Soldiers on foot carry rucksacks heavy enough to wear them out and injure their backs and knees. We need a powered leg exoskeleton, worn over uniform and boots, that takes the rucksack's weight to the ground while its wearer walks, climbs, kneels and gets up.

The buyer is a defence integrator that equips one infantry unit at a time and sets each machine to its wearer. He supplies the rucksack and the boots. The 35-litre rucksack has a stiffened foot 192 mm wide, and its load centre lies about 115 mm behind its front face. The boots are 88 mm wide at the heel.

If the power fails or the wearer presses a stop, the load must not drop on him. He must be able to shed the rucksack without help and free himself from the machine. Batteries are changed in the field, without a workshop.

This is a premium product, and function counts before cost. The maker is a small precision machine shop that buys in drives and electronics. At this volume it can't pay for moulds or dies, and a few fitters do all the assembly.

| Need | Target or limit |
|---|---|
| Payload | 45 kg, in the rucksack |
| Walking speed on level ground | 4 km/h |
| Running time with full load | at least 1 h a charge |
| Mass without payload and boots | at most 33 kg |
| Bend at hip and at knee | at least 110° each |
| Outward swing of each leg | at least 14° |
| Doorway to pass | 800 mm clear |
| Wearer's height | 1.75 to 1.90 m |
| Weather | rain, dust, mud over the ankles |
| Volume | 20 a year |

**Design reasoning**

**What 45 kg on the back asks of one leg**

With a frame and power unit between wearer and rucksack, the load centre lies 398 mm behind the hip axis. Upright, that is 441 N × 0.398 m = 176 N m. The back unit and the hip arms bring it to some 223 N m. A 15° forward lean cuts it to about 165 N m. In single stance one hip holds all of this.

The load and the back unit of about 16 kg weigh 600 N together, and each leg stands 240 mm from the middle. The stance hip therefore also sees 600 × 0.24 = 144 N m sideways. The ankle is free, so this falls to nothing at the foot.

At the knee, the ground force passes through the free ankle pin. With the shank at its longest, 470 mm, and leaning 32°, about 70 kg acts on 249 mm: 171 N m.

**Four geared motors or one oil supply**

An electric drive at each joint is the obvious alternative. A compact 500 W motor gives 0.95 N m up to 5,000 rpm. Holding 223 N m takes a ratio of 235:1 before losses, which leaves 21 rpm, or 128° a second. It also needs current or a brake to stand still.

I choose hydraulics. Two such motors drive two 0.5 cm³ pumps that serve all four joints, and without current a shut valve lets the load sink only slowly. Rated torque gives 0.95 × 2π / 0.5 cm³ = 119 bar, about 108 after losses. The relief valve opens at 140 bar. Flow is 6 L/min at the motors' limit of 6,000 rpm.

In swing, current opens a bypass valve and the wearer's own leg moves the joint. Without current that valve holds to 160 bar and lets the load sink through a 0.2 mm orifice.

**Getting the weight round the hips**

Each leg needs a sideways hinge. At the side of the hip, it would face the full 144 N m. I put it behind the pelvis, 55 mm from the middle, where the same 600 N makes 33 N m, or just under 50 with the body rolled 4°. A 20 mm pin carries each cross beam there. The beam's tail bears on a coil spring and a polyurethane buffer, 42 mm below the pin. At 4° they give about 1.25 kN × 0.042 m = 53 N m.

A milled hip arm reaches forward from the beam to the hip axis. Its two walls leave room for the hip cylinder between them.

**The hip**

The cylinder has a 32 mm bore and a 12 mm rod. It pulls on a 40 mm crank above the axis with 691 mm² × 14 MPa = 9.7 kN. Leaning 15° with the leg fully back, the lever is 22.6 mm and the load needs 106 bar, too close to the rated 108 on estimated masses. Upright, with the leg straight down, it needs 118 bar, which takes more than the motors' rated torque; with the leg fully back it needs 143, which the relief valve won't allow. Crank and anchor must be laid out anew for a longer lever.

Two 6203 full-complement bearings carry the shaft. At the valve's 160 bar the pull is 11.1 kN, or 5.5 kN each. The sideways moment adds 144 / 0.051 m = 2.8 kN at right angles, and the weight 0.3 kN more. Together that is about 6.4 kN, against 7 kN static. A landing raises the sideways moment and the weight; that must still be worked out, and may call for larger bearings.

Below the hip, a 22 mm spindle lets the leg turn 17.5° each way. Upright it bends with about 235 N m where it enters the thigh link, which is 240 MPa in its hollow section. Aluminium would tire at that stress, so it is 42CrMo4.

**The knee**

A cylinder in front of the thigh would pull the knee straight with only its ring area, 236 mm². Behind the thigh it pushes with the full 314 mm² of a 20 mm bore: 4.4 kN. The lever never falls below 38 mm. At 53° of bend it is 79 mm, which gives 268 N m at rated pressure against the 171 needed.

The thigh link runs out in a 17.7 mm tongue inside the shank's fork, on a 15 mm pin. A loop in front of the knee guards it in kneeling and meets the thigh link when the leg is straight.

**Foot and fit**

A full-length sole plate would stop the toes from bending. Mine is 172 mm long and ends behind the ball of the foot. It reaches under the leg as well as the boot, so the load goes straight down. Two straps hold the boot.

An 18 mm stem in the shank sets its length from 400 to 470 mm in 10 mm steps. Its screws sit at the tip, where it isn't bent.

**Making twenty a year**

Castings would need patterns for a few dozen pieces. The load-bearing links are milled from 7075-T6, with inside corners wide enough for an end mill. The back frame is 6061-T6. Most cylinder parts, pins and shafts are turned, and their sliding faces ground or honed. The side brackets, battery tray and pack shelf are laser-cut sheet, folded where needed. Covers are nylon powder prints with 2.2 mm walls, which need no mould and can carry bosses and cable openings.

Motors, pumps, valves, cooler, bearings, seals, batteries, encoders and load sensors are bought.

**Hoses and wires across moving joints**

The knee's two hoses lie in a groove along the hip arm and bow outward past the hip; their length at full bend has still to be checked. The sensors below each hip share one chain of leads with five in-line plugs. Each leg's circuit board sits in a closed well with sealed lead entries.

**Assembly and service**

The power pack goes onto the back frame after the pelvis block. Each hip arm is built with both bearings pressed in before either cap, then hung on its pin. The leg follows, held by one cross dowel. Cooler, batteries and harness come last.

One knurled nut frees both batteries, which lift off blind-mate sockets. The rear housing's hood lifts off the valves. A finger hole reaches each bypass valve's hand release.

**Check against the brief**

The longer thigh link, the hip's longer lever and the sealing of electronics and motors aren't yet in the model that follows, and they hold up its release.

- Payload, 45 kg: not met upright, and to be tested once the hip is changed. Upright on one leg it needs 118 to 143 bar against the rated 108; in a leaning stride, 106.
- 4 km/h: to be tested. With all the flow, the hip bends at about 207° a second and the knee straightens at 222°, at their longest levers. Joints that move together share it, so a whole stride's flow and power must be worked out.
- 1 h a charge: to be tested. Two 48 V, 5.5 Ah packs hold 528 Wh, and the pumps stop at a tenth of the charge, so the average draw must stay below 475 W.
- 33 kg: to be tested. The parts add up to about 30 kg by estimate.
- 110° at hip and knee: met, 121° each. Climbing, kneeling and getting up under load: to be tested.
- 14° outward: met, 16°. Inward, the buffer stiffens the leg early.
- 800 mm doorway: to be tested. The housings measure 588 mm across and the bowed hoses about 674 in mid-stride; their bow must be measured at both ends of travel.
- 1.75 to 1.90 m: not met, and to be tested on wearers after a change. Only the shank adjusts; other thigh lengths need another link. At 1.90 m a thigh is about 0.245 × 1,900 = 466 mm long against 430 here, so a longer link must be made too. It has to be worked out together with its hoses and leads.
- Weather: not met, and to be tested after a change. The leg boards are sealed, but the power cover has open fan holes. The fans in them are waterproof; the electronics and pump motors behind them aren't sealed. Nor are the knee and ankle encoders, whose caps have no gasket against rain and mud. How to seal them, and whether they then stay cool enough, has to be worked out.
- Safe loss of power: to be tested. The valves lower the load slowly, a cord on the shoulder strap drops the rucksack, and the hand releases free the joints. Buckles and the cuffs' tape let the wearer out; the test must show that he reaches them all unaided.
- Field battery change: met, by hand, once the rucksack is taken off; with only its top strap released, it can tip off the shelf.
- Rucksack and boots: met in size. The shelf is 192 mm wide and the heel cup has a 48 mm radius for a heel of 44. Sleeves for the shelf's side lips and half a buckle for its top come with each machine, to be sewn to the rucksack; the buyer must still agree to that.
- 20 a year without moulds or dies: met by the processes chosen.
- Cost: not costed.

Two weak spots remain. At 121° of bend the hip's lever shrinks to 7.7 mm and gives only 74 N m, so in a deep squat the wearer must lean well forward to balance the load, or it pulls him over backward. The hip's new crank and anchor must cure this too. Until then he must go down on one knee instead, with the rear foot under the load; at 90° of bend the lever is 29.4 mm, and one hip alone gives 285 N m at 140 bar against the 223 upright, but only 220 at the rated 108. And the side brackets leave 356 mm between them, which limits how broad a wearer can be. The buyer must state his soldiers' breadth over uniform; for broader ones the back frame's lugs must be made longer, to set the brackets further out, and the belt wider.

design.py (build123d, millimetres) builds the pieces and their assembly, and ends with product, the parts list, where each made piece names the folder of its shop programs. Its other words: bodies: what moves as one, the first standing still; joins: how the copies of a body hold; joints: a tree, each at 0 in the pose drawn; stops: copies that meet at the end of a range; loops: pins that close a linkage; springs: their two ends; cables: drawn only; order: each copy with the way it comes from, and how far; show: about six seconds of the product at work; stands: false if it is held, hung or bolted down; bends: pressed aside as the other moves; carries: the load of its use; yearly: how many are made in a year; spec: the ratings, loads, sizes and flows of such a product; drives: what moves each axis; tools: tool points with their payload; balances: it walks, flies, swims or balances. Part 1 of 5:

FILE: design.py
import math
from collections import namedtuple
from functools import cache

from build123d import *


# Hydraulic load-carrying leg exoskeleton. In every link x points to the wearer's back, z up, and -y to his left.
# Leg pieces are drawn for the left leg, where -y is outboard.

# ---- Skeleton
LEAN = 15  # the back leans forward
THIGH, SHANK, ANKLE_HEIGHT = 430, 400, 118
LEG_Y = 240  # middle of the back to the plane of a leg; it leaves 392 between the hip caps
SWAY_X, SWAY_Y, SWAY_Z = 258, 55, 26  # abduction pin, from the middle of the hip axis
ROLL_DROP = 31  # ankle roll pin under the flexion pin
STRIDE = {"left": (36, 53, 32), "right": (13, 43, 24)}  # hip, knee and ankle flexion
SWAY, TWIST, ROLL = 16, 17.5, 20  # each way
HIP_RANGE, KNEE_RANGE, ANKLE_RANGE = (-10, 121), (0, 121), (-45, 65)
LEAD, END_PLAY = 0.5, 0.15  # lead-in chamfer of bores and shafts; play at each flange of a fork
EDGE_BREAK = 0.3  # on the cut edges of pieces that are too large to tumble
PRESS, SLIP, BEARING_FIT, BUSH_FIT = 0.05, 0.03, 0.01, 0.04  # on the diameter; a bearing sits on k5 and in M7
DOWEL_M6, DOWEL_FIT = 0.01, 0.02  # a dowel is this much over size, and the hole that grips it is reamed this much under
PITCH = {2.5: 0.45, 3: 0.5, 4: 0.7, 5: 0.8, 6: 1, 8: 1.25}
CLEAR = {2.5: 2.9, 3: 3.4, 4: 4.5, 5: 5.5, 6: 6.6, 8: 9}
HEAD_ROOM = {2.5: 5.3, 3: 6.4, 4: 8, 5: 9.5, 8: 14}  # counterbores
WIRE_HOLE, RIVET_HOLE, CLINCH_HOLE, STANDOFF_HOLE, EYELET_HOLE, SWITCH_HOLE, GLAND_HOLE = 4.2, 4.2, 6.4, 4.2, 7.6, 16.4, 12.4
WALL = 2.2  # sintered covers
X, Y, Z = Vector(1, 0, 0), Vector(0, 1, 0), Vector(0, 0, 1)
SIDES = (-1, 1)


def polar(radius, degrees, about=(0, 0)):
    return about[0] + radius * math.cos(math.radians(degrees)), about[1] + radius * math.sin(math.radians(degrees))


def heading(a, b):
    return math.degrees(math.atan2(b[1] - a[1], b[0] - a[0]))


def eye(r, t, side, tail, lean=35):
    """The moves of a strap t thick that goes round a bar of radius r and is stitched back on itself."""
    c, s = polar(1, lean)
    return [(r, side * (180 + lean)), round(((r + t / 2) * (1 + c) - 1.5 * t * (1 - c) - t - 0.1) / s, 2), (t, -side * lean), tail]


def backwards(moves):
    return [(move[0], -move[1]) if isinstance(move, tuple) else move for move in moves[::-1]]


# ---- Cylinders; z runs from the anchor pin toward the rod. At 14 MPa the knee's pushes 4.4 kN and the hip's pulls 9.7 kN
# Diameters of bore (H8), rod, head, stud and pin; the port face; radius of the cap's ears; width of the lug between them; radius, width and length of the rod end
Ram = namedtuple("Ram", "bore rod head stud pin flat ear lug eye eye_t eye_l")
HIP_RAM = Ram(32, 12, 38, 10, 10, 18, 11, 12, 11, 15, 21)
KNEE_RAM = Ram(20, 10, 32, 8, 8, 15, 11, 12, 10, 12, 20)
RAMS = {"Hip": HIP_RAM, "Knee": KNEE_RAM}
BARREL_WALL, THREAD_OVER, BUSH_OVER, FORK_PLAY = 3, 2, 2, 0.4  # the barrel's fine thread over its bore, a bush over its pin, a fork over what it takes
NOSE, NOSE_THREAD_L, NOSE_GROOVE, SEAL_DEPTH, SEAL_W = 16, 8, 12.2, 1.5, 2.7  # threaded spigot of cap and gland, grooved for a 2 mm O-ring
CAP_L, CAP_HALF, CAP_SLOT, CAP_STEP, CAP_PORT, LUG_REACH = 29, 12, 16, 14, 22, 11  # anchor cap
GUIDE, GLIDE, LAND_PLAY = (3.1, 4), (4.9, 2.2), 0.3  # ISO 10766 guide ring and ISO 7425 slipper seal: their grooves on the diameter, and their widths
GLAND_L, GLAND_PORT, GLAND_OVER, GLAND_GUIDE, GLAND_SEAL, WIPER_OVER, WIPER_L, SHIM = 22, 6, 2.5, 10, 15.3, 4, 3, 0.5
PISTON_L, PISTON_GUIDE, PISTON_SEAL, SPANNER_HOLE = 13, 2, 8.5, (2.5, 3)  # two holes for a pin spanner
ROD_UNDER, ROD_EDGE, ROD_FLAT, ROD_FLAT_L, EYE_WALL = 0.05, 0.3, 0.5, 5, 2.5  # the rod before its chrome, and its spanner flats
STUD_L, STUD_NECK, STUD_NECK_L = 10, 1.5, 2  # a 1 mm O-ring on the stud's neck shuts the way through the piston
STUD_PLAY, STUD_MOUTH, STUD_LEAD = 0.1, 0.6, 18  # the ring's bore in the piston and its mouth, over the stud; the angle of the lead-in between them (ISO 3601-2)
PORT, PORT_DEPTH, OIL_WAY = 8, 6, 4.5  # M8 x 1, sealed on the face by the fitting's own ring
LOAD_HEAD = 4  # the load pin's head: its height, and how much wider it is than the pin
PISTON_HOME = CAP_L + NOSE + 1 + PISTON_L  # the rod's shoulder when it is drawn in
HIP_CRANK, HIP_PHASE, HIP_ANCHOR = 40, 48, (233, 32)
KNEE_CRANK, KNEE_ANCHOR = (31, -76), (71, -98)
UNION_R, UNION_WAY, UNION_Z, UNION_BAND = 25, 30, (8, 62), (34, 39)  # the hose to the knee's gland has a union, which is clipped to the barrel


def hip_pin(flexion):
    return polar(HIP_CRANK, 90 + HIP_PHASE - flexion)


def knee_pin(flexion):
    return polar(math.hypot(*KNEE_CRANK), heading((0, 0), KNEE_CRANK) + flexion, (0, -THIGH))


def spans(hip, knee):
    """Both cylinders from pin to pin."""
    return {"Hip": math.dist(HIP_ANCHOR, hip_pin(hip)), "Knee": math.dist(KNEE_ANCHOR, knee_pin(knee))}


OPEN, SHUT = map(spans, HIP_RANGE, KNEE_RANGE)
GLAND_Z = {k: PISTON_HOME + round(OPEN[k] - SHUT[k]) + 1 + NOSE for k in RAMS}
BARREL_L = {k: GLAND_Z[k] - SHIM - CAP_L for k in RAMS}
ROD_L = {k: round(SHUT[k]) - ram.eye_l - PISTON_HOME for k, ram in RAMS.items()}

# ---- Back, from the middle of the hip axis
FRAME_X, BACK_X, REAR_X, BACK_HALF = 199, 215, 281, 150  # front and rear of the frame, rear of the covers
FRAME_Z, FRAME_RAIL, FRAME_WEB, FRAME_SPINE = (106, 470), 16, 2, 8  # rails and webs
FRAME_BAYS = [(134, 240), (245, 310), (315, 456)]  # the lowest is open
FRAME_POCKETS, FRAME_POCKET_Z = [(38, 76), (96, 138)], (112, 128)  # between the manifold's screws
TONGUE_HALF, TONGUE_Z = 38, 56
PELVIS_BOLTS, TONGUE_HOLE = [(s * 24, z) for s in SIDES for z in (68, 92)], (80, 24)  # and the height and diameter of the hole between them
RAIL_X, RAIL_SCREWS, RAIL_SPARES = 207, (166, 249, 335), (207, 290, 375)
BRACKET_T, BRACKET_Y, BRACKET_LUG = 4, 178, 16  # each side bracket stands off the frame on two lugs, clear of the wearer's flanks
BRACKET = [(213, 106, 4), (213, 264, 4), (190, 266, 10), (93, 181, 12), (99, 108, 8)]
BRACKET_HOLES, BRACKET_HOLE_D = [(171, 236), (104, 129), (144, 114), (173, 116)], 4
STRAP_SLOT, STRAP_WAY, STRAP_GAP = (143, 200), 137, 5
BAR_D, BAR_WALL, BAR_BEND, BAR_LEAN, BAR_ROOT, BAR_L, BAR_TAIL, BAR_SCREWS = 20, 1.5, 40, 13, (RAIL_X, 445), 193, 27, (-15, 15)
BAR_PLUG_D, BAR_PLUG_END = BAR_D - 2 * BAR_WALL - 0.1, 23  # keeps the screws from crushing the tube
BAR_TOP = polar(BAR_L, 90 + BAR_LEAN, BAR_ROOT)
POWER_Z, CONTROL_Z, BATTERY_Z = (163, 311), (312, 436), (441, 615)
COVER_Y, POWER_SCREWS, CONTROL_SCREWS = 142, (185, 236), (322, 402)
FAN_AT, FAN_HOLE, FAN_PITCH, FAN_SEAT, FAN_FLANGE = (246, 277), 37, 32, 8, 3.5
SWITCH_AT = (252, 215)  # main switch, on the right side
PANEL_T, WINDOW_AT, WINDOW = 2, (246, 376), (42, 38)
PANEL_SCREWS = [(x, z) for x in (233, 268) for z in (332, 416)]
SHEET, SHEET_R = 2, 2  # battery tray and clamp
BATTERY_X, BATTERY_Y, TRAY_LIP, CLAMP_HALF, TIE_X = (221, 279), (4, 147.8), 12, 90, 250  # widths
TRAY_TOP, TRAY_SIDE, TIE_L = BATTERY_Z[1] - 3, 452, 190
TRAY = [TRAY_TOP - BATTERY_Z[0] - SHEET_R, (SHEET_R, 90), BATTERY_X[1] - BACK_X - SHEET - 2 * SHEET_R, (SHEET_R, 90), TRAY_LIP]
CLAMP = [TRAY_LIP, (SHEET_R, -90), BATTERY_X[1] - BACK_X + SHEET / 2 - 2 * SHEET_R, (SHEET_R, -90), TRAY_LIP]
TRAY_WINDOWS = [(s * 16, s * 126, 486, 590, 15) for s in SIDES]
TRAY_SCREWS = [(y, 463) for y in (-120, -40, 40, 120)]
BATTERY_PAD, BATTERY_PAD_Z = (280, 12), (478, 599)
LEAD_HOLE, LEAD_HOLES = 20.4, [(TIE_X, s * 40) for s in SIDES]  # each battery drops onto a socket in the tray
COVER_SEAL, COVER_SEAL_W, COVER_SEAL_T = (267, 56), 10, 4  # foam round both sockets, squeezed a quarter between tray and cover
SOCKET_FLANGE, SOCKET_NOSE = (25, 2), (16, 11)  # diameter and height
SOCKET_THREAD, SOCKET_FLAT, SOCKET_KEY = 20, 9, 6.8  # a flat on the thread clocks the socket in the tray, and one on the nose keys it to the battery; both face the middle
BOARD_T, POWER_BOARD, POWER_BOARD_AT, BOARD_MARGIN, STANDOFF = 1.6, (148, 100), (55, 376), 4.5, 10
POWER_SOCKETS = {"left battery": (-55, 43), "right battery": (-24, 43), "left drive": (-55, -34), "right drive": (-24, -34), "stop button": (67, -29), "main switch": (52, 44), "left fan": (-60, -44), "left leg": (-48, -44),
                 "left CAN": (-35, -44), "right CAN": (-23, -44), "computer": (16, -44), "right leg": (37, -44), "right fan": (50, -44), "cooler fan": (59, -44)}
COMPUTER_AT, COMPUTER, DRIVE_AT, DRIVE = (-70, 378), (90, 70, 22), (35, 279), (48, 42, 17)
UNIT_SCREWS = 36  # pitch of the screws under the computer and the drives
SHELF_T, SHELF_HALF, SHELF_TOP, SHELF_Z, SHELF_L = 4, 96, 140, 113, 80  # under the rucksack
SHELF = [SHELF_TOP - SHELF_Z - SHELF_T, (SHELF_T, 90), SHELF_L]
SHELF_LIP, SHELF_LIP_L, SHELF_WINDOWS = 26, 68, [(306, 350, s * 12, s * 78, 10) for s in SIDES]  # the lips hold the rucksack sideways
LOAD_AT = (398, 0, 340)  # middle of the packed rucksack

# ---- Power pack
PACK_X, MANIFOLD_X, MANIFOLD_HALF, MANIFOLD_Z = 246, 276, 113, (112, 141)
GALLERY_Z, SUCTION_X, PRESSURE_X, SUCTION_Y = 126, 235, 257, 40
OUTLET_Y, SENSOR_Y, ACCUMULATOR_Y, RELIEF_Y, RETURN_Y = 62, -86, 24, -20, -12
MANIFOLD_POCKET, MANIFOLD_POCKET_H, FILTER_D, FILTER_L = (218, 243, 26, 102), 7, 22, 32
GALLERY_D, SUCTION_D, SUCTION_DROP, CHECK_VALVE, KEY_HOLE = 10, 8, 7, 8, 5
MANIFOLD_SCREWS, SHELF_SCREWS = (-86, -28, 28, 86), (-86, -28, 28, 86)
PUMP_Y, PUMP_W, PUMP_H, PUMP_PITCH, PUMP_PILOT = 86, 52, 36, 43, 38
BELL_H, BELL_D, BELL_FLANGE, BELL_TOP, MOTOR_PILOT, MOTOR_PCD, MOTOR_D, MOTOR_L, MOTOR_SHAFT = 32, 44, 6, 5, 22, 30, 50, 82, 8
COUPLING_D, COUPLING_Z, SET_SCREWS, SHAFT_FLAT = 18, (4, 26), (10, 21), 3.5  # above the pump
TANK, TANK_WALL, TANK_LID, GASKET, SQUEEZED = (58, 112, 92), 3, 6, 1, 0.85
TANK_SCREWS = [(a * 23.5, b * 50.5) for a in SIDES for b in SIDES]
FILLER_Y, BLADDER_Y, BLADDER_L, SIGHT_AT, SIGHT_HOLE, PLUG_THREAD = -34, 22, 75, (-24, 72), 22, 12  # plugs and bladder are M12 x 1
COOLER_X, COOLER_HALF, COOLER_MIDDLE, HEADER, COOLER_INLET, BOOSTER_Y = (303, 327), 46, 20, 12, 16, -28
COOLER_Z = (COOLER_MIDDLE - COOLER_HALF - HEADER, COOLER_MIDDLE + COOLER_HALF + HEADER)
COOLER_FAN_T, COOLER_FAN_HOLE, COOLER_FAN_PITCH, GRILLE = 15, 88, 82.5, (5.5, 8)  # a 92 mm fan; width and pitch of the slots behind it

# ---- Pelvis and hip arms
BEAM_W, BEAM_HALF, BEAM_HUB, SWAY_PIN, SWAY_SEAT, SWAY_FLANGE = 40, 29, 20, 20, 23, 1.5
SWAY_STOP, SWAY_STOP_D, PELVIS_X, PELVIS_RIB, RISER_T = 32, 10, 291, 10, 12
SPRING_DROP, SPRING_D, SPRING_WIRE, SPRING_FREE, SPRING_COILS, SPRING_FACE, SPRING_POCKET = 42, 32, 3.5, 60, 5, 6, 3
SEAT_HALF, SEAT_R, SEAT_BAR, SEAT_BOLT, BUFFER_D, BUFFER_STUD = 32, 18.5, 10, 24, 20, 6  # spring and buffer take the 48 N m of standing on one leg in 4 degrees of roll
SPRING_Z, SPRING_FLOOR = SWAY_Z - SPRING_DROP, PELVIS_RIB - SPRING_POCKET
SPRING_L = SWAY_Y - SPRING_FACE + SPRING_POCKET - SPRING_FLOOR
PELVIS_COVER_X, PELVIS_COVER_HALF, PELVIS_COVER_Y, PELVIS_POCKET = COOLER_X[1] + COOLER_FAN_T + WALL, 86, 73.5, (38, 12, 15)  # the pocket's half width, half height and depth
CORE_GAP, CORE_HALF, CORE_HEAD, CORE_HEAD_R, CORE_LUG_TOP, CORE_ROOT = 20, 27, 33, 29, 46, 245
CORE_TAPER = (133, 200)  # its two walls carry the stance leg's sideways moment, 145 N m, and thicken toward the root
CORE_POCKETS, CORE_SKIN = [(58, 112, 13, 40, 9), (136, 206, 9, 43, 9)], 2
BEAM_L = LEG_Y - SWAY_Y - CORE_HEAD
BEAM_WINDOW = (46, BEAM_L - 24, -17, 17, 9)
PIN_WAY = (HIP_ANCHOR[0] - 16, CORE_ROOT, HIP_ANCHOR[1] - 9, HIP_ANCHOR[1] + 9, 4.2)  # for the load pin's head and the cap's ears
BEAM_BOLT, BEAM_DOWEL, BEAM_PIN, BEAM_BOLT_SINK = 19, 7, 8, 12  # from the middle of the beam's end; the core is counterbored on both faces, and serves either leg
HIP_STOP, HIP_STOP_WAY, HIP_STOP_D, HIP_STOP_L = 35, -40, 8, 50  # a dowel through the yoke lands on both ears of the core at full extension
HIP_SHAFT, HIP_BEARING, HIP_BEARING_W, HIP_SPAN, HIP_FLOAT, HIP_COLLAR = 17, 40, 12, 19.5, 0.15, 23  # bearings 6203, and their float to each cap
HIP_CAP_D, HIP_CAP_PCD, HIP_CAP_T, HIP_BOSS, HIP_BOSS_H, HIP_NOSE, HIP_LEAD_Z = 56, 48, 3, 34, 11, 4, 5.5  # flange and screws
ENCODER_D, ENCODER_T, ENCODER_GAP, MAGNET_D, MAGNET_T = 17, 3, 1, 6, 2.5
MAGNET_SEAT = MAGNET_D + 0.1
HIP_SHAFT_BORE, SWAY_PIN_BORE, JOINT_PIN_BORE = (10, 55), (14, 54), (8, 27)  # diameter and depth
SWAY_PIN_HEAD, SWAY_PIN_THREAD, SWAY_PIN_END = 26, 14, PELVIS_X + 0.2  # its washer seats on the pin and leaves the fork unstrained
ARM_SCREWS = [(50, 47), (126, 8)]
TRAY_BOLTS, TRAY_RIB_TOP = (230, 270), -24  # a rib crosses the tray at each
DRAINS, DRAIN_D, SPOUT_AT, SPOUT = [(x, -20) for x in (170, 221, 239, 261)], 4, (277, -28), (7, -51)  # the spout, its diameter and its end; the other drains lie on both sides of each rib
BLOCK_T, BLOCK_Y, VALVE_Y, BYPASS_Y, VALVE_PORT, VALVE_SCREWS = 25, (-21, 93), (20, 54), (-10, 82), 8, (12, 14)  # valve block for knee and hip
BLOCK_HALF, BLOCK_END_HALF, BLOCK_MIDDLE, BLOCK_SHALLOW, BLOCK_DEEP, BLOCK_PAST, VALVE_BASE = 28, 19, (4, 77), 8, 18, 5, 7
ELBOW_H, ELBOW_L, ELBOW_SPIN, SUPPLY_SPINS, OUTLET_SPIN, RETURN_SPIN, CAP_SPINS = 7, 15, 205, {1: -20, -1: 50}, -15, 8, {"Hip": 225, "Knee": 180}  # hose elbows and the ways that they point
BLOCK_BOLTS = [(37, 22), (37, -22), (72, -22)]
BLOCK_X = SWAY_X + BEAM_W / 2
LEG_BOARD, LEG_BOARD_AT = (76, 56), (273, 63, -30)
WELL, WELL_WALL, WELL_TOP, LID_SEAL_T, LID_GAP = (84, 64), 3, -10, 3, 2  # the board lies in a well of the tray, under a lid on a foam gasket
LEAD_Z, LEAD_PITCH, SEAL_LIP = -15.5, 6, 1.5  # its leads leave through split rubber seals in the well's rim
LEG_SOCKETS = dict(zip(("leg loom", "hip encoder", "hip load pin", "pressure sensor", "trunk", "bypass valve", "knee valve", "hip valve", "hip bypass valve"), range(-30, 19, 6)))
RELEASE_D, RELEASE_H, RELEASE_HOLE = 12, 38, 18  # each bypass valve's hand release, behind a finger hole in the hood
ARM_HALF, ARM_END, GROOVE_Y = 42, 140.5, 35  # widths
ARM_OUTLINE, ARM_CROWN = [(0, 0, 44), (88, -71, -60), (190, 22, 46), (130, 266, -200), (24, 15, 66)], 19
ARM_BOTTOM, ARM_LAND = -22, 1.5  # the cover's lower rim; where the wall slants into it, it ends in a land
ARM_GROOVE = [(150, 18, 0), (150, 43, 0), (58, 38, 30), (34, 22, 3), (39, 15, 3), (62, 24, 20)]
HOSE, GROMMET_X, GROMMET_T, HOSE_PAIR = 8, (130, 138), 12, (25, 35)
GROMMET_Y = -GROOVE_Y - GROMMET_T / 2
ARM_SEAMS, SEAM = [[(25, 84), (29, 40)], [(-12, 70), (9, 41)], [(-44, 10), (-26, 24), (-8, 36), (9, 41), (29, 40), (54, 34)]], (1.2, 0.8)  # and their width and depth
POD_SEAM, POD_INBOARD, POD_FACET = -12, 95, ((291, -54), (349, -14))
POD_GATE = (237, 313, -20, 57, 3)  # for the cross beam and the hose elbows, in the inboard wall
POD_ROWS = [(141, -50, -22, 67), (166, -54, -28, 78), (222, -54, -42, 83), (299, -54, -47, 80), (349, -54, -31, 65)]  # x, outer face, bottom, top
POD_NECK = [(231, -38), (318, -42), (349, -28), (349, 60), (316, 72), (231, 74)]
POD_SCREWS = [(160, -34.5), (176, 36), (342.5, 2), (342.5, 70)]
POD_VENT = (147, -3)

# ---- Thigh
YOKE_HALF, YOKE_R, YOKE_FACET, YOKE_FLOOR, YOKE_CRANK_HALF, CRANK_HALF, THIGH_TOP = 17, 19, 3, 10, 13, 12, -96  # widths and crank
SPINDLE, SPINDLE_SEAT, SPINDLE_ROOT_L, SPINDLE_STEP, SPINDLE_TIP, SPINDLE_BORES = 22, 25, 70, -36, -25, [(11, 112), (16, 34)]  # quenched and tempered bar, with no shoulder where it bends most
SPINDLE_PLAY, SOCKET_L, ROOT_PIN_Z, ROOT_PIN_L = 0.05, 72, -156, 28  # it slides into the link short of the floor; a dowel sets its height and clocks it, and retaining compound fills and seals the socket
TWIST_Z, TWIST_PIN, TWIST_PIN_L, LINK_BORE = -44, 6, 32, (16, 108)
LINK_HALF, LINK_EDGE = 15, 8
KNEE_PIN, KNEE_SEAT, TONGUE_R, FORK_GAP, FORK_HALF, FORK_BUSH_L = 15, 17, 17, 20.3, 17, 8  # knee and ankle alike
LINK_FRONT = [(-15, THIGH_TOP, 0), (-14, -222, 80), (-57, -318, 120), (-TONGUE_R, -417, 25)]
LINK_EYE = [(*polar(TONGUE_R / math.cos(math.radians(37.5)), 217.5 + 75 * k, (0, -THIGH)), TONGUE_R) for k in range(3)]
LINK_REAR = [(15, THIGH_TOP, 0), (14, -228, 105), (-30, -318, 97), (*polar(10, 135, polar(TONGUE_R, 45, (0, -THIGH))), 25)]
LINK = LINK_FRONT + LINK_EYE + LINK_REAR[::-1]
GUSSET = [(0, THIGH_TOP, 0), (0, -222, 0), (113, -212, -100), (58, -124, -14), (*KNEE_ANCHOR, LUG_REACH), (44, -101, 14), (19, THIGH_TOP + 12, -12)]
GUSSET_HOLES, GUSSET_HOLE_D = [(28, -110), (26, -135)], 8
TONGUE = 2 * (FORK_HALF - FORK_BUSH_L - END_PLAY)  # it runs between the ends of the bushes
TONGUE_FLAT, TONGUE_BLEND = 22, 8  # radius of its flat faces, and of the fillet in which they run out into the link
PIN_SLIP, PIN_HEAD, PIN_FLAT, PIN_FLAT_L, PIN_SCREW_WAY = 0.02, (19, 1.5), 6.7, 6, {"knee": 45, "ankle": 0}  # a set screw in the tongue bears on the pin's flat
CAP_D, CAP_H, CAP_PCD, CAP_SINK, CAP_LEAD_Z, CAP_SLIT = 30, 8, 23, 3, 2.5, 2.5
CUFF_AT, CUFF_TILT, CUFF_PITCH, CUFF_CENTRE, CUFF_R, CUFF_T, CUFF_H = (-32.5, -338), 11, 22, (44, 103), 80, 4, 58
CUFF_ARC, CUFF_LAP, CUFF_STRAP, CUFF_STRAP_W = (140, 285), 28, 3, 54
BLADE_ARC, BLADE_T, BLADE_H, BLADE_FOOT, BLADE_GUSSET, CUFF_SEAT = (170, 255), 4, 36, 8, 210, 7  # an aluminium arm backs the shell between the strap's ends, and carries its load to the link
SHELL_SCREWS, SHELL_SINK = (176, 202, 250), 1.8
STITCH_ROWS, STITCHES, STITCH_HOLE = (264, 278), range(-21, 22, 6), 2  # the strap's fixed end is sewn through two rows of holes in the shell, which it covers
CUFF_BAND = [(CUFF_R + CUFF_T, 360 - CUFF_ARC[1] + CUFF_ARC[0] + 2 * CUFF_LAP)]

CLIP_H, EDGE_WAY = 2, heading(LINK_REAR[2], LINK_REAR[3])  # a cable clip's height to the lead; the link's rear edge above the knee
EDGE_CLIP = polar(CLIP_H, EDGE_WAY + 90, polar(56, EDGE_WAY, LINK_REAR[2]))
THIGH_CLIP = Location(Plane((EDGE_CLIP[0], -3, EDGE_CLIP[1]), X.rotate(Axis.Y, -EDGE_WAY - 90), X.rotate(Axis.Y, -EDGE_WAY)))
PLUG_D, PLUG_L, PLUG_H = 7, 32, 4.5  # plugs in the sensors' chain, one between each sensor and the next
YOKE_PLUG = Location(Plane((YOKE_R + PLUG_H, 9, -72), X, -Z))
THIGH_PLUG = Location(Plane((24, KNEE_RAM.lug / 2 + PLUG_H, -156), Y, -Z))

# ---- Shank and foot
KNEE_R, STRUT_HALF, LOOP_HALF, STRUT_END, STRUT_FACET, FACET_TOPS = 23, 12, 4.5, -366, 6, (-70, -130)
SHANK_PLUG = Location(Plane((-5, STRUT_HALF + PLUG_H, -110), Y, -Z))
SHANK_CLIPS = [Location(Plane((-5, STRUT_HALF + CLIP_H, z), Y, -Z)) for z in (-215, -320)]
KNEE_EAR, KNEE_SLOT, CRANK_SLOT, SLOT_R = (7, -46, 10), (-19, -21), (-6, -120, -32), 5.5  # floor, ends and corner radius of the slots
STRUT = [(0, 0, KNEE_R), (-17, STRUT_END, 0), (14, STRUT_END, 0), (61, -124, -40), (*KNEE_CRANK, 12), (30, -50, -11)]
LOOP = [(-20.6, 16.6, -3.2), (-38, 41, 8.4), (-52, 29, 20), (-14, 10, 61), (-51.4, -104, -30), (-20, -135, 0)]
LOOP_WINDOWS = [[(-34, 42, 4), (-62, 42, 14), (-70, 6, 35), (-62, -17, 4), (-27, -5, 4)], [(-60, -23, 4), (-28, -72, 4), (-28, -12, 4)]]
STEM, STEM_L, STEM_SEAT, STEM_SLOT, STRUT_BORE = 18, 118, 12, 9.4, 210
STRUT_HOLES = range(62, 143, 10)  # the shank draws out to 470 in steps of 10
STEM_SCREWS = STRUT_HOLES[-2:]  # at the stem's tip, where it isn't bent
ANKLE_BLANK, ANKLE_R, ANKLE_SLOT, ANKLE_STOP, ANKLE_STOP_D, HORN_R = 48, 16, 26, 20, 5, 22
ROLL_PIN, ROLL_SEAT, ROLL_HALF, ROLL_FLANGE, ROLL_TAIL, POST_HALF, POST_TOP = 8, 10, 13, 1, 14, (23, 16), -23.5
POST_WEB, ROLL_FLOOR = 8, -ROLL_DROP - ROLL_TAIL - 3
ROLL_DRAIN = ((-5, -51), (5, -51), 12)  # this slot opens the roll pocket's floor to both sides: water and grit fall through
TREAD_T, SOLE_T, CELL_D, CELL_T, BOOT_PLATE_T, BOOT_Y = 4, 5, 20, 3, 2, 97  # layers and widths
SOLE_TOP = TREAD_T + SOLE_T - ANKLE_HEIGHT
SOLE = [(-72, 14, 8), (-22, -41, 10), (57, -41, 8), (57, 30, 10), (72, 50, 10), (72, 160, 45), (-100, 160, 8), (-100, 36, 8)]
SOLE_WINDOWS = [[(-60, 61, 12), (12, 61, 12), (12, 133, 12), (-60, 133, 12)], [(-19, -34, 4), (50, -34, 4), (50, -14, 4), (-37, -14, 4)]]
POST_SCREWS, POST_COVER_SCREWS = (-30, 0, 30), [(-15, -101), (15, -101)]
CUP_X, CUP_R, CUP_T, CUP_ARC, CUP_SCREW_R = 18, 48, 3, 68, 54
CUP_SCREWS = [polar(CUP_SCREW_R, a, (CUP_X, BOOT_Y)) for a in (-56, -28, 28, 56)]
CELLS = [(x, BOOT_Y + s * 24) for x in (-74, 26) for s in SIDES]
TOE_SENSOR, TOE_SENSOR_T, TOE_SENSOR_X = (70, 56), 2, -141  # an insole pad under the ball and the toes, which stand ahead of the plate
FOOTBED = SOLE_TOP + CELL_T + BOOT_PLATE_T + 12
# The ankle strap starts behind the ankle pin, and lifts the plate at heel-off on a lever of 90: 600 N, or 0.12 MPa on the boot; the instep's binding takes the rest
Binding = namedtuple("Binding", "x width straight buckle")  # place of its rivets, and its width and straight length
BINDINGS = {"Binding": Binding(-66, 28, 31, "Binding buckle"), "Ankle strap": Binding(14, 50, 98, "Ankle buckle")}
BINDING_Z, BINDING_WAY, BINDING_END, BUCKLE_T = -84, 147, 8, 1  # each strap ends short of its buckles' rivets
EAR_FOOT, EAR_PITCH = (20, 10, 9), 28  # the straps' posts; half length, width and height of their feet
EAR_SCREWS = [(binding.x + a * EAR_PITCH / 2, BOOT_Y + s * CUP_SCREW_R) for binding in BINDINGS.values() for a in SIDES for s in SIDES]
FOOT_PLUG = Location(Plane((0, POST_HALF[1] + PLUG_H, -39), Y, -X))
FOOT_CLIP = Location(Plane((-26, 38, SOLE_TOP + CLIP_H), Z, Y))
TOE_PLUG = Location(Plane((-60, 29, SOLE_TOP + PLUG_H), Z, X))
ANKLE_COVER = {18: [(-71, 0), (56, 0), (52, 53), (30, 104), (-25, 104), (-52, 60)], -40: [(-22, 0), (54, 0), (49, 53), (26, 104), (-9, 104), (-30, 64)]}  # above the sole plate

# ---- Harness: straight lengths, and (inner radius, angle) for each turn
WEBBING, PAD_T, PADDED = 2, 25, 4
PAD_Z, PAD = 140, [290, (60, 15), 160]
BELT_Z, BELT_HALF, BELT_SIDE, BELT_R, BELT_H = 230, BRACKET_Y - 4, 181, 55, (54, 164)
BELT = [BELT_SIDE, (BELT_R, 90), 2 * (BELT_HALF - PADDED - BELT_R), (BELT_R, 90), BELT_SIDE]
BELT_WAIST = FRAME_X - PAD_T - PADDED - BELT_R  # where the sides begin to narrow
BELT_START = (BELT_WAIST - BELT_SIDE, PADDED / 2 - BELT_HALF)
BELT_POST, BELT_POST_D, STOP_AT, STOP_BOX, STOP_PITCH = (103, 179), 8, (5, BELT_Z), (66, 40, 22), 26  # stop and start button lie under the wearer's right hand
LADDER_R, LADDER_Z, LADDER_END = 2, 5, 10  # a buckle's bar: radius, height, and distance from its end
BELT_STRAP_W, BELT_LAP, BELT_LEAD, BELT_FRONT_R, BELT_BAR, BELT_TAIL = 50, 30, 40, 100, 34, 60  # the tails draw the belt in from 1,220 to 800
BELT_STRAP = [BELT_LEAD, (BELT_FRONT_R, 90), BELT_HALF - BELT_FRONT_R - BELT_BAR, (LADDER_R, -180), BELT_TAIL]
SHOULDER_Y, SHOULDER_W, SHOULDER_WAY = 90, 60, 170  # spacing
SHOULDER_EYE = eye(BAR_D / 2, PADDED, -1, 25)
SHOULDER = [*backwards(SHOULDER_EYE), 68, (150, 88), 60, (40, STRAP_WAY + 2 - SHOULDER_WAY), 56]
CHEST_W, CHEST_TAIL, CHEST_R, CHEST_BAR, CHEST_END, SLIDER_AT = 32, 90, 22, 24, 45, 55
PACK_STRAP_W, PACK_STRAP_WAY, PACK_STRAP_EYE = CHEST_W, 7, eye(BAR_D / 2, WEBBING, 1, 30)
PACK_STRAP = [*backwards(PACK_STRAP_EYE), 108, (20, -45), 56]
HANGER_WAY, HANGER_W, HANGER_END, CARABINER = 243, 20, 10, (44, 86, 7)
CARABINER_LEAN = 8  # it lies against the belt
HANGER = [94, *eye(CARABINER[2] / 2, WEBBING, 1, 20)]


# ---- Sketches and features

def chain(runs):
    """A face bounded by runs, (corner,) or (start, middle, end), and by straight lines between them."""
    with BuildSketch() as sketch:
        with BuildLine():
            for run, after in zip(runs, runs[1:] + runs[:1]):
                if len(run) == 3:
                    ThreePointArc(*run)
                if math.dist(run[-1], after[0]) > 1e-6:
                    Line(run[-1], after[0])
        make_face()
    return sketch.sketch


def corner_runs(corners):
    runs = []
    for before, (x, y, *radius), after in zip(corners[-1:] + corners[:-1], corners, corners[1:] + corners[:1]):
        if not any(radius):
            runs.append([(x, y)])
            continue
        way, r = heading(before, (x, y)), radius[0]
        turn = (heading((x, y), after) - way + 180) % 360 - 180
        side = math.copysign(90, turn)
        centre = polar(r, way + side, polar(-r * math.tan(math.radians(abs(turn) / 2)), way, (x, y)))
        runs.append([polar(r, way - side + turn * k / 2, centre) for k in range(3)])
    return runs


def outline(corners):
    """A polygon of (x, y) or (x, y, corner radius)."""
    return chain(corner_runs(list(corners)))


def belt_runs(wheels):
    ways = [heading(a, b) - math.degrees(math.asin((b[2] - a[2]) / math.dist(a[:2], b[:2]))) for a, b in zip(wheels, wheels[1:] + wheels[:1])]
    runs = []
    for (x, y, r), come, go in zip(wheels, ways[-1:] + ways[:-1], ways):
        turn = (go - come) % 360 if r > 0 else -((come - go) % 360)
        runs.append([polar(r, come - 90 + turn * k / 2, (x, y)) for k in range(3 if r else 1)])
    return runs


def belt(wheels):
    """The outline that runs anticlockwise round circles (x, y, radius); a negative radius is a hollow, 0 a corner."""
    return chain(belt_runs(list(wheels)))


def rectangle(x0, x1, y0, y1, r=0):
    return outline([(x0, y0, r), (x1, y0, r), (x1, y1, r), (x0, y1, r)])


def slot(a, b, width):
    return belt([(*a, width / 2), (*b, width / 2)])


def disc(centre, d):
    with BuildSketch() as sketch:
        with Locations(centre):
            Circle(d / 2)
    return sketch.sketch


def arc_slot(radius, first, last, width):
    ends, mid = [polar(radius, a) for a in (first, last)], (first + last) / 2
    return chain([[polar(radius + width / 2, a) for a in (first, mid, last)], [polar(width / 2, last + k, ends[1]) for k in (0, 90, 180)],
                  [polar(radius - width / 2, a) for a in (last, mid, first)], [polar(width / 2, first + k, ends[0]) for k in (180, 270, 360)]])


def inset(points, by):
    """An anticlockwise polygon with every side moved inward."""
    moved = []
    for before, here, after in zip(points[-1:] + points[:-1], points, points[1:] + points[:1]):
        way = heading(before, here)
        half = ((heading(here, after) - way + 180) % 360 - 180) / 2
        moved.append(polar(by / math.cos(math.radians(half)), way + half + 90, here))
    return moved


def walk(start, way, moves, t):
    """The middle of a strip t thick: (point, direction) at its start, and at the middle and end of each move."""
    stations = [(start, way)]
    for move in moves:
        at, way = stations[-1]
        if isinstance(move, tuple):
            r, side = move[0] + t / 2, math.copysign(90, move[1])
            centre = polar(r, way + side, at)
            stations += [(polar(r, way - side + move[1] * k, centre), way + move[1] * k) for k in (0.5, 1)]
        else:
            stations += [(polar(move * k, way, at), way) for k in (0.5, 1)]
    return stations


def band(start, way, moves, t):
    """The section of a bent strip."""
    stations, edges = walk(start, way, moves, t), []
    for side in (-90, 90):
        points = [polar(t / 2, w + side, p) for p, w in stations]
        runs = [run for k, move in enumerate(moves) for run in ([points[2 * k:2 * k + 3]] if isinstance(move, tuple) else [[points[2 * k]], [points[2 * k + 2]]])]
        edges += runs if side < 0 else [run[::-1] for run in runs[::-1]]
    return chain(edges)


def along_x(sketch, x0, x1, mode=Mode.ADD):
    """Extrudes a sketch in (y, z)."""
    return extrude(Plane.YZ.offset(x0) * sketch, abs(x1 - x0), X * math.copysign(1, x1 - x0), mode=mode)


def along_y(sketch, y0, y1, mode=Mode.ADD):
    """Extrudes a sketch in (x, z)."""
    return extrude(Plane.XZ.offset(-y0) * sketch, abs(y1 - y0), Y * math.copysign(1, y1 - y0), mode=mode)


def along_z(sketch, z0, z1, mode=Mode.ADD):
    """Extrudes a sketch in (x, y)."""
    return extrude(Plane.XY.offset(z0) * sketch, abs(z1 - z0), Z * math.copysign(1, z1 - z0), mode=mode)


def turn(profile, mode=Mode.ADD):
    """Revolves (diameter, z) or (diameter, z, chamfer) about z."""
    points, corners = [(p[0] / 2, p[1]) for p in profile], []
    for before, here, after, given in zip(points[-1:] + points[:-1], points, points[1:] + points[:1], profile):
        corners += [polar(given[2], heading(here, other), here) for other in (before, after)] if len(given) > 2 else [here]
    return revolve(Plane.XZ * outline(corners), Axis.Z, mode=mode)


def facing(point, way=Z, spin=0):
    """The place at a point whose z points that way."""
    return Location(Plane(origin=point, x_dir=Z if abs(Vector(way).X) > 0.99 else X, z_dir=way)) * Rot(0, 0, spin)


def drill(points, way, d, depth, mode=Mode.SUBTRACT):
    """Holes into a face that looks that way."""
    with Locations(*[facing(p, way) for p in points]):
        Cylinder(d / 2, depth, align=(Align.CENTER, Align.CENTER, Align.MAX), mode=mode)


def boss(points, way, d, height):
    drill(points, -way, d, height, Mode.ADD)


def sink(points, way, d, across):
    """90 degree countersinks."""
    with Locations(*[facing(p, way) for p in points]):
        Cone(d / 2, across / 2, (across - d) / 2, align=(Align.CENTER, Align.CENTER, Align.MAX), mode=Mode.SUBTRACT)


def seat(points, way, d, depth, through=False):
    """H7 bores with their lead-in."""
    drill(points, way, d, depth)
    sink(points, way, d, d + 2 * LEAD)
    if through:
        sink([Vector(p) - way * depth for p in points], -way, d, d + 2 * LEAD)


def tap(points, way, d, depth, pitch=None):
    """Blind threads, drilled three pitches deeper."""
    pitch = pitch or PITCH[d]
    drill(points, way, d, depth)
    drill(points, way, round(d - pitch, 2), depth + 3 * pitch)


def port(points, way):
    """Oil ports, M8 x 1."""
    drill(points, way, PORT, PORT_DEPTH)
    drill(points, way, PORT - 1, PORT_DEPTH + 2)


def circle_of(pcd, count, first=0):
    return [polar(pcd / 2, first + 360 * k / count) for k in range(count)]


def corners_of(size, margin):
    return [(a * (size[0] / 2 - margin), b * (size[1] / 2 - margin)) for a in SIDES for b in SIDES]


def mirrored(piece):
    with BuildPart() as part:
        add(mirror(piece, Plane.XZ, mode=Mode.PRIVATE))
    return part.part


def smooth(points):
    """A closed curve through points, as a face."""
    return Face(Wire([Edge.make_spline([Vector(p) for p in points], periodic=True, parameters=list(range(len(points) + 1)))]))


def cushion(plane, rows):
    """A soft body lofted along a plane's normal through rows (distance, from, to, half width, fullness)."""
    sections = []
    for distance, low, high, half, n in rows:
        bulge = lambda v: math.copysign(abs(v) ** (2 / n), v)
        sections.append(plane.offset(distance) * smooth([((low + high) / 2 + (high - low) / 2 * bulge(c), half * bulge(s)) for c, s in circle_of(2, 16, 360 / 32)]))
    return loft(sections, mode=Mode.PRIVATE)


CUT, KEEP = Mode.SUBTRACT, Mode.INTERSECT


# ---- Cylinders

def nose(ram, shoulder, way):
    """The threaded spigot of cap and gland, from its shoulder to its tip."""
    d, spigot, floor = ram.bore + THREAD_OVER, ram.bore - 0.06, ram.bore - 2 * SEAL_DEPTH
    steps = [(d - 1.6, 0), (d - 1.6, 2), (d, 2, 0.6), (d, NOSE_THREAD_L - 0.5, 0.6), (spigot, NOSE_THREAD_L - 0.5), *groove(spigot, floor, NOSE_GROOVE, SEAL_W), (spigot, NOSE, LEAD)]
    return [(d, shoulder + way * z, *edge) for d, z, *edge in steps]


def groove(land, floor, z, width):
    return [(land, z), (floor, z), (floor, z + width), (land, z + width)]


def turned_cap(ram):
    with BuildPart() as part:
        turn([(0, -ram.ear - 1), (ram.head, -ram.ear - 1), (ram.head, CAP_L, LEAD), *nose(ram, CAP_L, 1), (0, CAP_L + NOSE)])
        drill([(0, 0, CAP_L + NOSE)], Z, OIL_WAY, CAP_L + NOSE - CAP_PORT + OIL_WAY / 2 + 0.25)
    return part.part


def cylinder_cap(ram):
    out, gap = ram.head / 2 + 1, (ram.lug + FORK_PLAY) / 2
    with BuildPart() as part:
        add(turned_cap(ram))
        for s in SIDES:
            along_y(rectangle(-20, 20, -20, CAP_STEP), s * CAP_HALF, s * 20, CUT)
        along_y(belt([(0, 0, ram.ear), (out, CAP_STEP - 1, 0), (out, 50, 0), (-out, 50, 0), (-out, CAP_STEP - 1, 0)]), -20, 20, KEEP)
        along_x(rectangle(-gap, gap, -30, CAP_SLOT, 4.1), -20, 20, CUT)
        along_x(rectangle(-20, 20, -20, CAP_L + 1), ram.flat, 20, CUT)
        seat([(0, CAP_HALF, 0)], Y, ram.pin, 2 * CAP_HALF, through=True)
        port([(ram.flat, 0, CAP_PORT)], X)
        drill([(ram.flat, 0, CAP_PORT)], X, OIL_WAY, ram.flat - 1)
    return part.part


def make_cylinder_cap():
    return cylinder_cap(KNEE_RAM)


def make_hip_cylinder_cap():
    return cylinder_cap(HIP_RAM)


def turned_gland(ram):
    land, room, wiper = ram.rod + LAND_PLAY, ram.rod + GLAND_OVER, ram.rod + WIPER_OVER
    inside = [(room, -NOSE), (room, GLAND_PORT + GLAND_OVER), (land, GLAND_PORT + GLAND_OVER), *groove(land, ram.rod + GUIDE[0], GLAND_GUIDE, GUIDE[1]), *groove(land, ram.rod + GLIDE[0], GLAND_SEAL, GLIDE[1]),
              (land, GLAND_L - WIPER_L), (wiper, GLAND_L - WIPER_L), (wiper, GLAND_L)]
    with BuildPart() as part:
        turn([*nose(ram, 0, -1)[::-1], (ram.head, 0, LEAD), (ram.head, GLAND_L, 1.5), *inside[::-1]])
    return part.part


def gland(ram):
    with BuildPart() as part:
        add(turned_gland(ram))
        for s in SIDES:
            along_x(rectangle(-20, 20, -1, GLAND_L + 1), s * ram.flat, s * 20, CUT)
        port([(ram.flat, 0, GLAND_PORT)], X)
        drill([(ram.flat, 0, GLAND_PORT)], X, OIL_WAY, ram.flat - ram.rod / 2)
    return part.part


def make_gland():
    return gland(KNEE_RAM)


def make_hip_gland():
    return gland(HIP_RAM)


def barrel(kind, stock=0):
    """stock: what is left in the bore for honing."""
    bore, length = RAMS[kind].bore, BARREL_L[kind]
    d, outside = bore + THREAD_OVER, bore + 2 * BARREL_WALL
    mouth = [(d, 0), (d, NOSE_THREAD_L), (d - 1, NOSE_THREAD_L), (d - 1, NOSE_THREAD_L + 1.8), (bore - stock, NOSE_GROOVE - 2 * SHIM + 1.4 * stock)]
    with BuildPart() as part:
        turn([(outside, 0, 0.3), (outside, length, 0.3), *[(d, length - z) for d, z in mouth], *mouth[::-1]])
    return part.part


def make_hip_barrel():
    return barrel("Hip")


def make_knee_barrel():
    return barrel("Knee")


def turned_rod(kind):
    ram, length = RAMS[kind], ROD_L[kind]
    neck = ram.stud - STUD_NECK
    stud = [(ram.rod - ROD_UNDER, 0, ROD_EDGE), (neck, 0), (neck, STUD_NECK_L), (ram.stud, STUD_NECK_L, 0.6), (ram.stud, STUD_L, 0.7), (0, STUD_L)]
    with BuildPart() as part:
        turn([*[(d, -z, *edge) for d, z, *edge in stud[::-1]], *[(d, length + z, *edge) for d, z, *edge in stud]])
    return part.part


def piston_rod(kind):
    with BuildPart() as part:
        add(turned_rod(kind))
        for s in SIDES:
            along_x(rectangle(-10, 10, ROD_L[kind] - ROD_FLAT_L, ROD_L[kind] + 1), s * (RAMS[kind].rod / 2 - ROD_FLAT), s * 10, CUT)
    return part.part


def make_hip_rod():
    return piston_rod("Hip")


def make_knee_rod():
    return piston_rod("Knee")


def turned_piston(ram):
    """Both edges of the stud seal's lead-in are polished round, and the ring goes in oiled."""
    d, floor, lead = ram.bore - LAND_PLAY, PISTON_L - STUD_NECK_L, (STUD_MOUTH - STUD_PLAY) / 2 / math.tan(math.radians(STUD_LEAD))
    inside = [(ram.stud + STUD_MOUTH, PISTON_L), (ram.stud + STUD_PLAY, PISTON_L - lead), (ram.stud + STUD_PLAY, floor), (ram.stud, floor)]
    with BuildPart() as part:
        turn([(ram.stud, 0), (d, 0, LEAD), *groove(d, ram.bore - GUIDE[0], PISTON_GUIDE, GUIDE[1]), *groove(d, ram.bore - GLIDE[0], PISTON_SEAL, GLIDE[1]), (d, PISTON_L, LEAD), *inside])
    return part.part


def piston(ram):
    with BuildPart() as part:
        add(turned_piston(ram))
        drill([(x, y, 0) for x, y in circle_of((ram.stud + ram.bore - GUIDE[0]) / 2, 2)], -Z, *SPANNER_HOLE)
    return part.part


def make_piston():
    return piston(KNEE_RAM)


def make_hip_piston():
    return piston(HIP_RAM)


def rod_end(ram):
    neck = ram.stud / 2 + EYE_WALL
    with BuildPart() as part:
        along_y(belt([(0, 0, ram.eye), (-neck, -ram.eye_l, 0), (neck, -ram.eye_l, 0)]), -ram.eye_t / 2, ram.eye_t / 2)
        seat([(0, ram.eye_t / 2, 0)], Y, ram.pin + BUSH_OVER, ram.eye_t, through=True)
        drill([(0, 0, -ram.eye_l)], -Z, ram.stud, STUD_L + 1.5)
        drill([(0, 0, -ram.eye_l)], -Z, ram.stud - 1, STUD_L + 3.5)
    return part.part


def make_rod_end():
    return rod_end(KNEE_RAM)


def make_hip_rod_end():
    return rod_end(HIP_RAM)


# ---- Leg

def make_hip_yoke():
    bottom, crank, stop, gap = THIGH_TOP + SWAY_FLANGE, hip_pin(0), polar(HIP_STOP, HIP_STOP_WAY), (HIP_RAM.eye_t + FORK_PLAY) / 2
    window = polar(TWIST_PIN_L / 2 - TWIST_PIN / 10, TWIST)[1] + polar(TWIST_PIN / 2, TWIST)[0] - TWIST_PIN / 2 - 0.15
    with BuildPart() as part:
        along_y(belt([(0, 0, YOKE_R), (-YOKE_R, bottom, 0), (YOKE_R, bottom, 0)]), -YOKE_HALF, YOKE_HALF)
        chamfer([e for f in part.faces().filter_by(Axis.Y) for e in f.edges() if e.center().Z > bottom + 1], YOKE_FACET)
        along_y(belt([(0, 0, YOKE_R), (*crank, HIP_RAM.eye), (-YOKE_R - 12, -6, -12), (-YOKE_R, -12, 0), (YOKE_R, -46, 0), (YOKE_R + 12, -43, -12), (*stop, HIP_STOP_D)]), -YOKE_CRANK_HALF, YOKE_CRANK_HALF)
        along_z(rectangle(-60, 60, -gap, gap), YOKE_FLOOR, 60, CUT)
        seat([(0, YOKE_HALF, 0)], Y, HIP_SHAFT, 2 * YOKE_HALF, through=True)
        for (x, z), d in ((crank, HIP_RAM.pin), (stop, HIP_STOP_D)):
            seat([(x, YOKE_CRANK_HALF, z)], Y, d - DOWEL_FIT, 2 * YOKE_CRANK_HALF, through=True)
        seat([(0, 0, bottom)], -Z, SPINDLE_SEAT, SPINDLE_STEP + 2 - bottom)
        seat([(0, 0, SPINDLE_STEP + 2)], -Z, KNEE_SEAT, SPINDLE_TIP - SPINDLE_STEP - 1)
        along_y(slot((-window, TWIST_Z), (window, TWIST_Z), TWIST_PIN + 0.4), -20, 20, CUT)
    return part.part

def hip_shaft(seat_d, hub_d):
    """It is pressed into the yoke as far as its collar."""
    half, tip, edge = HIP_SPAN + HIP_BEARING_W, CORE_HEAD + HIP_NOSE, (seat_d - HIP_SHAFT) / 2 + LEAD
    hub = [(seat_d, -YOKE_HALF), (hub_d, -YOKE_HALF)] * (hub_d > seat_d)
    with BuildPart() as part:
        turn([(0, -half), (seat_d, -half, edge), *hub, (hub_d, YOKE_HALF), (HIP_COLLAR, YOKE_HALF), (HIP_COLLAR, HIP_SPAN), (seat_d, HIP_SPAN), (seat_d, half, edge), (10, half), (10, tip, LEAD), (0, tip)])
        drill([(0, 0, tip)], Z, MAGNET_SEAT, MAGNET_T)
        drill([(0, 0, -half)], -Z, *HIP_SHAFT_BORE)
    return part.part


def make_hip_shaft():
    return hip_shaft(HIP_SHAFT + BEARING_FIT, HIP_SHAFT + PRESS)


def turned_spindle(stock=0):
    """stock: what is left on each diameter for grinding."""
    step, tip = SPINDLE_STEP - THIGH_TOP, SPINDLE_TIP - THIGH_TOP
    journal, end = SPINDLE + (stock or -SPINDLE_PLAY), KNEE_PIN + stock
    with BuildPart() as part:
        turn([(0, -SPINDLE_ROOT_L), (journal, -SPINDLE_ROOT_L, 1 + stock / 2), (journal, step, LEAD + stock / 2), (end, step), (end, tip, 1 + stock / 2), (0, tip)])
        for bore in SPINDLE_BORES:
            drill([(0, 0, -SPINDLE_ROOT_L)], -Z, *bore)
    return part.part


def make_spindle():
    with BuildPart() as part:
        add(turned_spindle())
        drill([(0, SPINDLE / 2, z - THIGH_TOP) for z in (TWIST_Z, ROOT_PIN_Z)], Y, TWIST_PIN - DOWEL_FIT, SPINDLE)
    return part.part


def pin_screw(joint, radius):
    """A point on the axis of the set screw that holds a joint's pin, from the pin's middle."""
    x, z = polar(radius, PIN_SCREW_WAY[joint])
    return Vector(x, 0, z)


def cuff_screws():
    return [polar(s * CUFF_PITCH / 2, 90 + CUFF_TILT, CUFF_AT) for s in SIDES]


@cache
def make_left_thigh_link():
    lug, web = KNEE_ANCHOR, KNEE_RAM.lug
    with BuildPart() as part:
        along_y(outline(LINK), -LINK_HALF, LINK_HALF)
        faces = part.faces().filter_by(Axis.Y)
        fillet([e for f in faces for e in f.edges() if e.center().Z < THIGH_TOP - 1], LINK_EDGE)
        along_y(belt(GUSSET), -web / 2, web / 2)
        for s in SIDES:
            relief = [(0, s * TONGUE / 2), (TONGUE_FLAT + TONGUE_BLEND, s * TONGUE / 2, TONGUE_BLEND), (TONGUE_FLAT + TONGUE_BLEND, s * 20), (0, s * 20)]
            revolve(Plane.XY.offset(-THIGH) * outline(relief), Axis((0, 0, -THIGH), Y), mode=CUT)
        seat([(0, TONGUE / 2, -THIGH)], Y, KNEE_PIN, TONGUE, through=True)
        drill([pin_screw("knee", TONGUE_R + 1) - Z * THIGH], pin_screw("knee", 1), 5, TONGUE_R - 4)
        seat([(lug[0], web / 2, lug[1])], Y, KNEE_RAM.pin + BUSH_OVER, web, through=True)
        drill([(x, web / 2, z) for x, z in GUSSET_HOLES], Y, GUSSET_HOLE_D, web)
        drill([(0, LINK_HALF, ROOT_PIN_Z)], Y, TWIST_PIN + SLIP, 2 * LINK_HALF)
        seat([(0, 0, THIGH_TOP)], Z, SPINDLE, SOCKET_L)
        drill([(0, 0, THIGH_TOP)], Z, *LINK_BORE)
        with Locations((0, 0, THIGH_TOP - SOCKET_L)):  # the drill's point
            Cone(LINK_BORE[0] / 2 - 1, SPINDLE / 2, (SPINDLE / 2 - LINK_BORE[0] / 2 + 1) / math.tan(math.radians(59)), align=(Align.CENTER, Align.CENTER, Align.MAX), mode=CUT)
        tap([(x, LINK_HALF, z) for x, z in cuff_screws()], Y, 5, 12)
    return part.part


def make_right_thigh_link():
    return mirrored(make_left_thigh_link())


def turned_joint_pin(stock=0):
    d, (head_d, head_t), under = KNEE_PIN - PIN_SLIP + stock, PIN_HEAD, -FORK_HALF - END_PLAY
    with BuildPart() as part:
        turn([(0, under - head_t), (head_d, under - head_t, LEAD), (head_d, under), (d, under), (d, FORK_HALF, 1 + stock / 2), (0, FORK_HALF)])
        drill([(0, 0, FORK_HALF)], Z, MAGNET_SEAT, MAGNET_T)
        drill([(0, 0, under - head_t)], -Z, *JOINT_PIN_BORE)
    return part.part


def make_joint_pin():
    with BuildPart() as part:
        add(turned_joint_pin())
        along_z(rectangle(PIN_FLAT, KNEE_PIN, -KNEE_PIN, KNEE_PIN), -PIN_FLAT_L / 2, PIN_FLAT_L / 2, CUT)
    return part.part


def fork_bores():
    """Bush seats of knee and ankle, and the threads for the encoder cap on either ear."""
    seat([(0, FORK_HALF, 0)], Y, KNEE_SEAT, 2 * FORK_HALF, through=True)
    for s in SIDES:
        drill([(x, s * FORK_HALF, z) for x, z in circle_of(CAP_PCD, 2, 90)], Y * s, 2.5, FORK_HALF - FORK_GAP / 2)


def strut_edges():
    """Where the facets of the strut's front and rear edge begin and end, 1 outside it."""
    runs = belt_runs(STRUT)
    on = lambda a, b, z, out: polar(out, heading(a, b) + 90, (a[0] + (b[0] - a[0]) * (z - a[1]) / (b[1] - a[1]), z))
    return [(on(a, b, top, out), on(a, b, STRUT_END - 12, out)) for (a, b), top, out in zip(((runs[0][-1], runs[1][0]), (runs[3][0], runs[2][0])), FACET_TOPS, SIDES)]


def make_shank():
    gap, holes = (KNEE_RAM.eye_t + FORK_PLAY) / 2, [z - SHANK for z in STRUT_HOLES]
    with BuildPart() as part:
        along_y(belt(STRUT), -STRUT_HALF, STRUT_HALF)
        along_y(belt([(0, 0, KNEE_R), KNEE_EAR]), -FORK_HALF, FORK_HALF)
        for top, end in strut_edges():
            for s in SIDES:
                face = Plane(origin=(0, s * (STRUT_HALF + 1), 0), x_dir=X, z_dir=-Y * s)
                extrude(face * slot(*[(x, s * z) for x, z in (top, end)], 2 * STRUT_FACET + 4), STRUT_FACET + 1.5, taper=45, mode=CUT)
        along_y(belt([(0, 0, KNEE_R), *LOOP]), -LOOP_HALF, LOOP_HALF)
        for window in LOOP_WINDOWS:
            along_y(outline(window), -LOOP_HALF, LOOP_HALF, CUT)
        along_x(rectangle(-FORK_GAP / 2, FORK_GAP / 2, KNEE_SLOT[1], 60, SLOT_R), KNEE_SLOT[0], 60, CUT)
        along_x(rectangle(-gap, gap, *CRANK_SLOT[1:], SLOT_R), CRANK_SLOT[0], 60, CUT)
        fork_bores()
        seat([(KNEE_CRANK[0], CRANK_HALF, KNEE_CRANK[1])], Y, KNEE_RAM.pin - DOWEL_FIT, 2 * CRANK_HALF, through=True)
        seat([(0, 0, STRUT_END)], -Z, STEM, STRUT_BORE)
        along_x(slot((0, holes[0]), (0, holes[-1]), STEM_SLOT), STEM_SEAT, 30, CUT)
        drill([(STEM_SEAT, 0, z) for z in holes], X, CLEAR[5], STEM_SEAT)
    return part.part


def turned_encoder_cap():
    floor = ENCODER_GAP + ENCODER_T
    with BuildPart() as part:
        turn([(0, floor), (ENCODER_D, floor), (ENCODER_D, 0), (CAP_D, 0), (CAP_D, CAP_H, 0.3), (0, CAP_H)])
    return part.part


def drilled_encoder_cap():
    screws = [(x, y, CAP_H) for x, y in circle_of(CAP_PCD, 2, 90)]
    with BuildPart() as part:
        add(turned_encoder_cap())
        drill(screws, Z, CLEAR[2.5], CAP_H)
        drill(screws, Z, HEAD_ROOM[2.5], CAP_SINK)
        drill([(CAP_D / 2, 0, CAP_LEAD_Z)], X, WIRE_HOLE, CAP_D)
    return part.part


def make_encoder_cap():
    with BuildPart() as part:
        add(drilled_encoder_cap())
        along_x(rectangle(-CAP_SLIT / 2, CAP_SLIT / 2, 0, CAP_LEAD_Z), -CAP_D, CAP_D, CUT)  # the leads are laid in with their plugs on
    return part.part


def turned_ankle_yoke():
    top = SHANK + STRUT_END
    with BuildPart() as part:
        turn([(0, -ANKLE_R - 1), (ANKLE_BLANK, -ANKLE_R - 1), (ANKLE_BLANK, top), (STEM - 0.05, top), (STEM - 0.05, top + STEM_L, 1), (0, top + STEM_L)])
    return part.part


def make_ankle_yoke():
    top = SHANK + STRUT_END
    with BuildPart() as part:
        add(turned_ankle_yoke())
        along_y(chain([[(-ANKLE_R, 0), (0, -ANKLE_R), (ANKLE_R, 0)], [(ANKLE_R, top + STEM_L)], [(-ANKLE_R, top + STEM_L)]]), -FORK_HALF, FORK_HALF, KEEP)
        along_x(rectangle(-FORK_GAP / 2, FORK_GAP / 2, -40, ANKLE_SLOT, 5.5), -20, 20, CUT)
        fork_bores()
        seat([(0, FORK_HALF, ANKLE_STOP)], Y, ANKLE_STOP_D - DOWEL_FIT, 2 * FORK_HALF, through=True)
        drill([(STEM / 2, 0, z) for z in STEM_SCREWS], X, 5, STEM)
    return part.part


def make_ankle_link():
    first, last = (90 + a for a in ANKLE_RANGE)
    with BuildPart() as part:
        along_y(belt([(0, 0, HORN_R), (-ROLL_HALF - 6, -22.5, -6), (-ROLL_HALF, -ROLL_DROP - 8, 0), (-7, -ROLL_DROP - ROLL_TAIL, 0), (7, -ROLL_DROP - ROLL_TAIL, 0), (ROLL_HALF, -ROLL_DROP - 8, 0), (ROLL_HALF + 6, -22.5, -6)]), -TONGUE / 2, TONGUE / 2)
        along_y(arc_slot(ANKLE_STOP, first, last, ANKLE_STOP_D + 0.4), -TONGUE, TONGUE, CUT)
        seat([(0, TONGUE / 2, 0)], Y, KNEE_PIN, TONGUE, through=True)
        drill([pin_screw("ankle", HORN_R)], X, 5, HORN_R - 5)
        seat([(ROLL_HALF, 0, -ROLL_DROP)], X, ROLL_SEAT, 2 * ROLL_HALF, through=True)
    return part.part
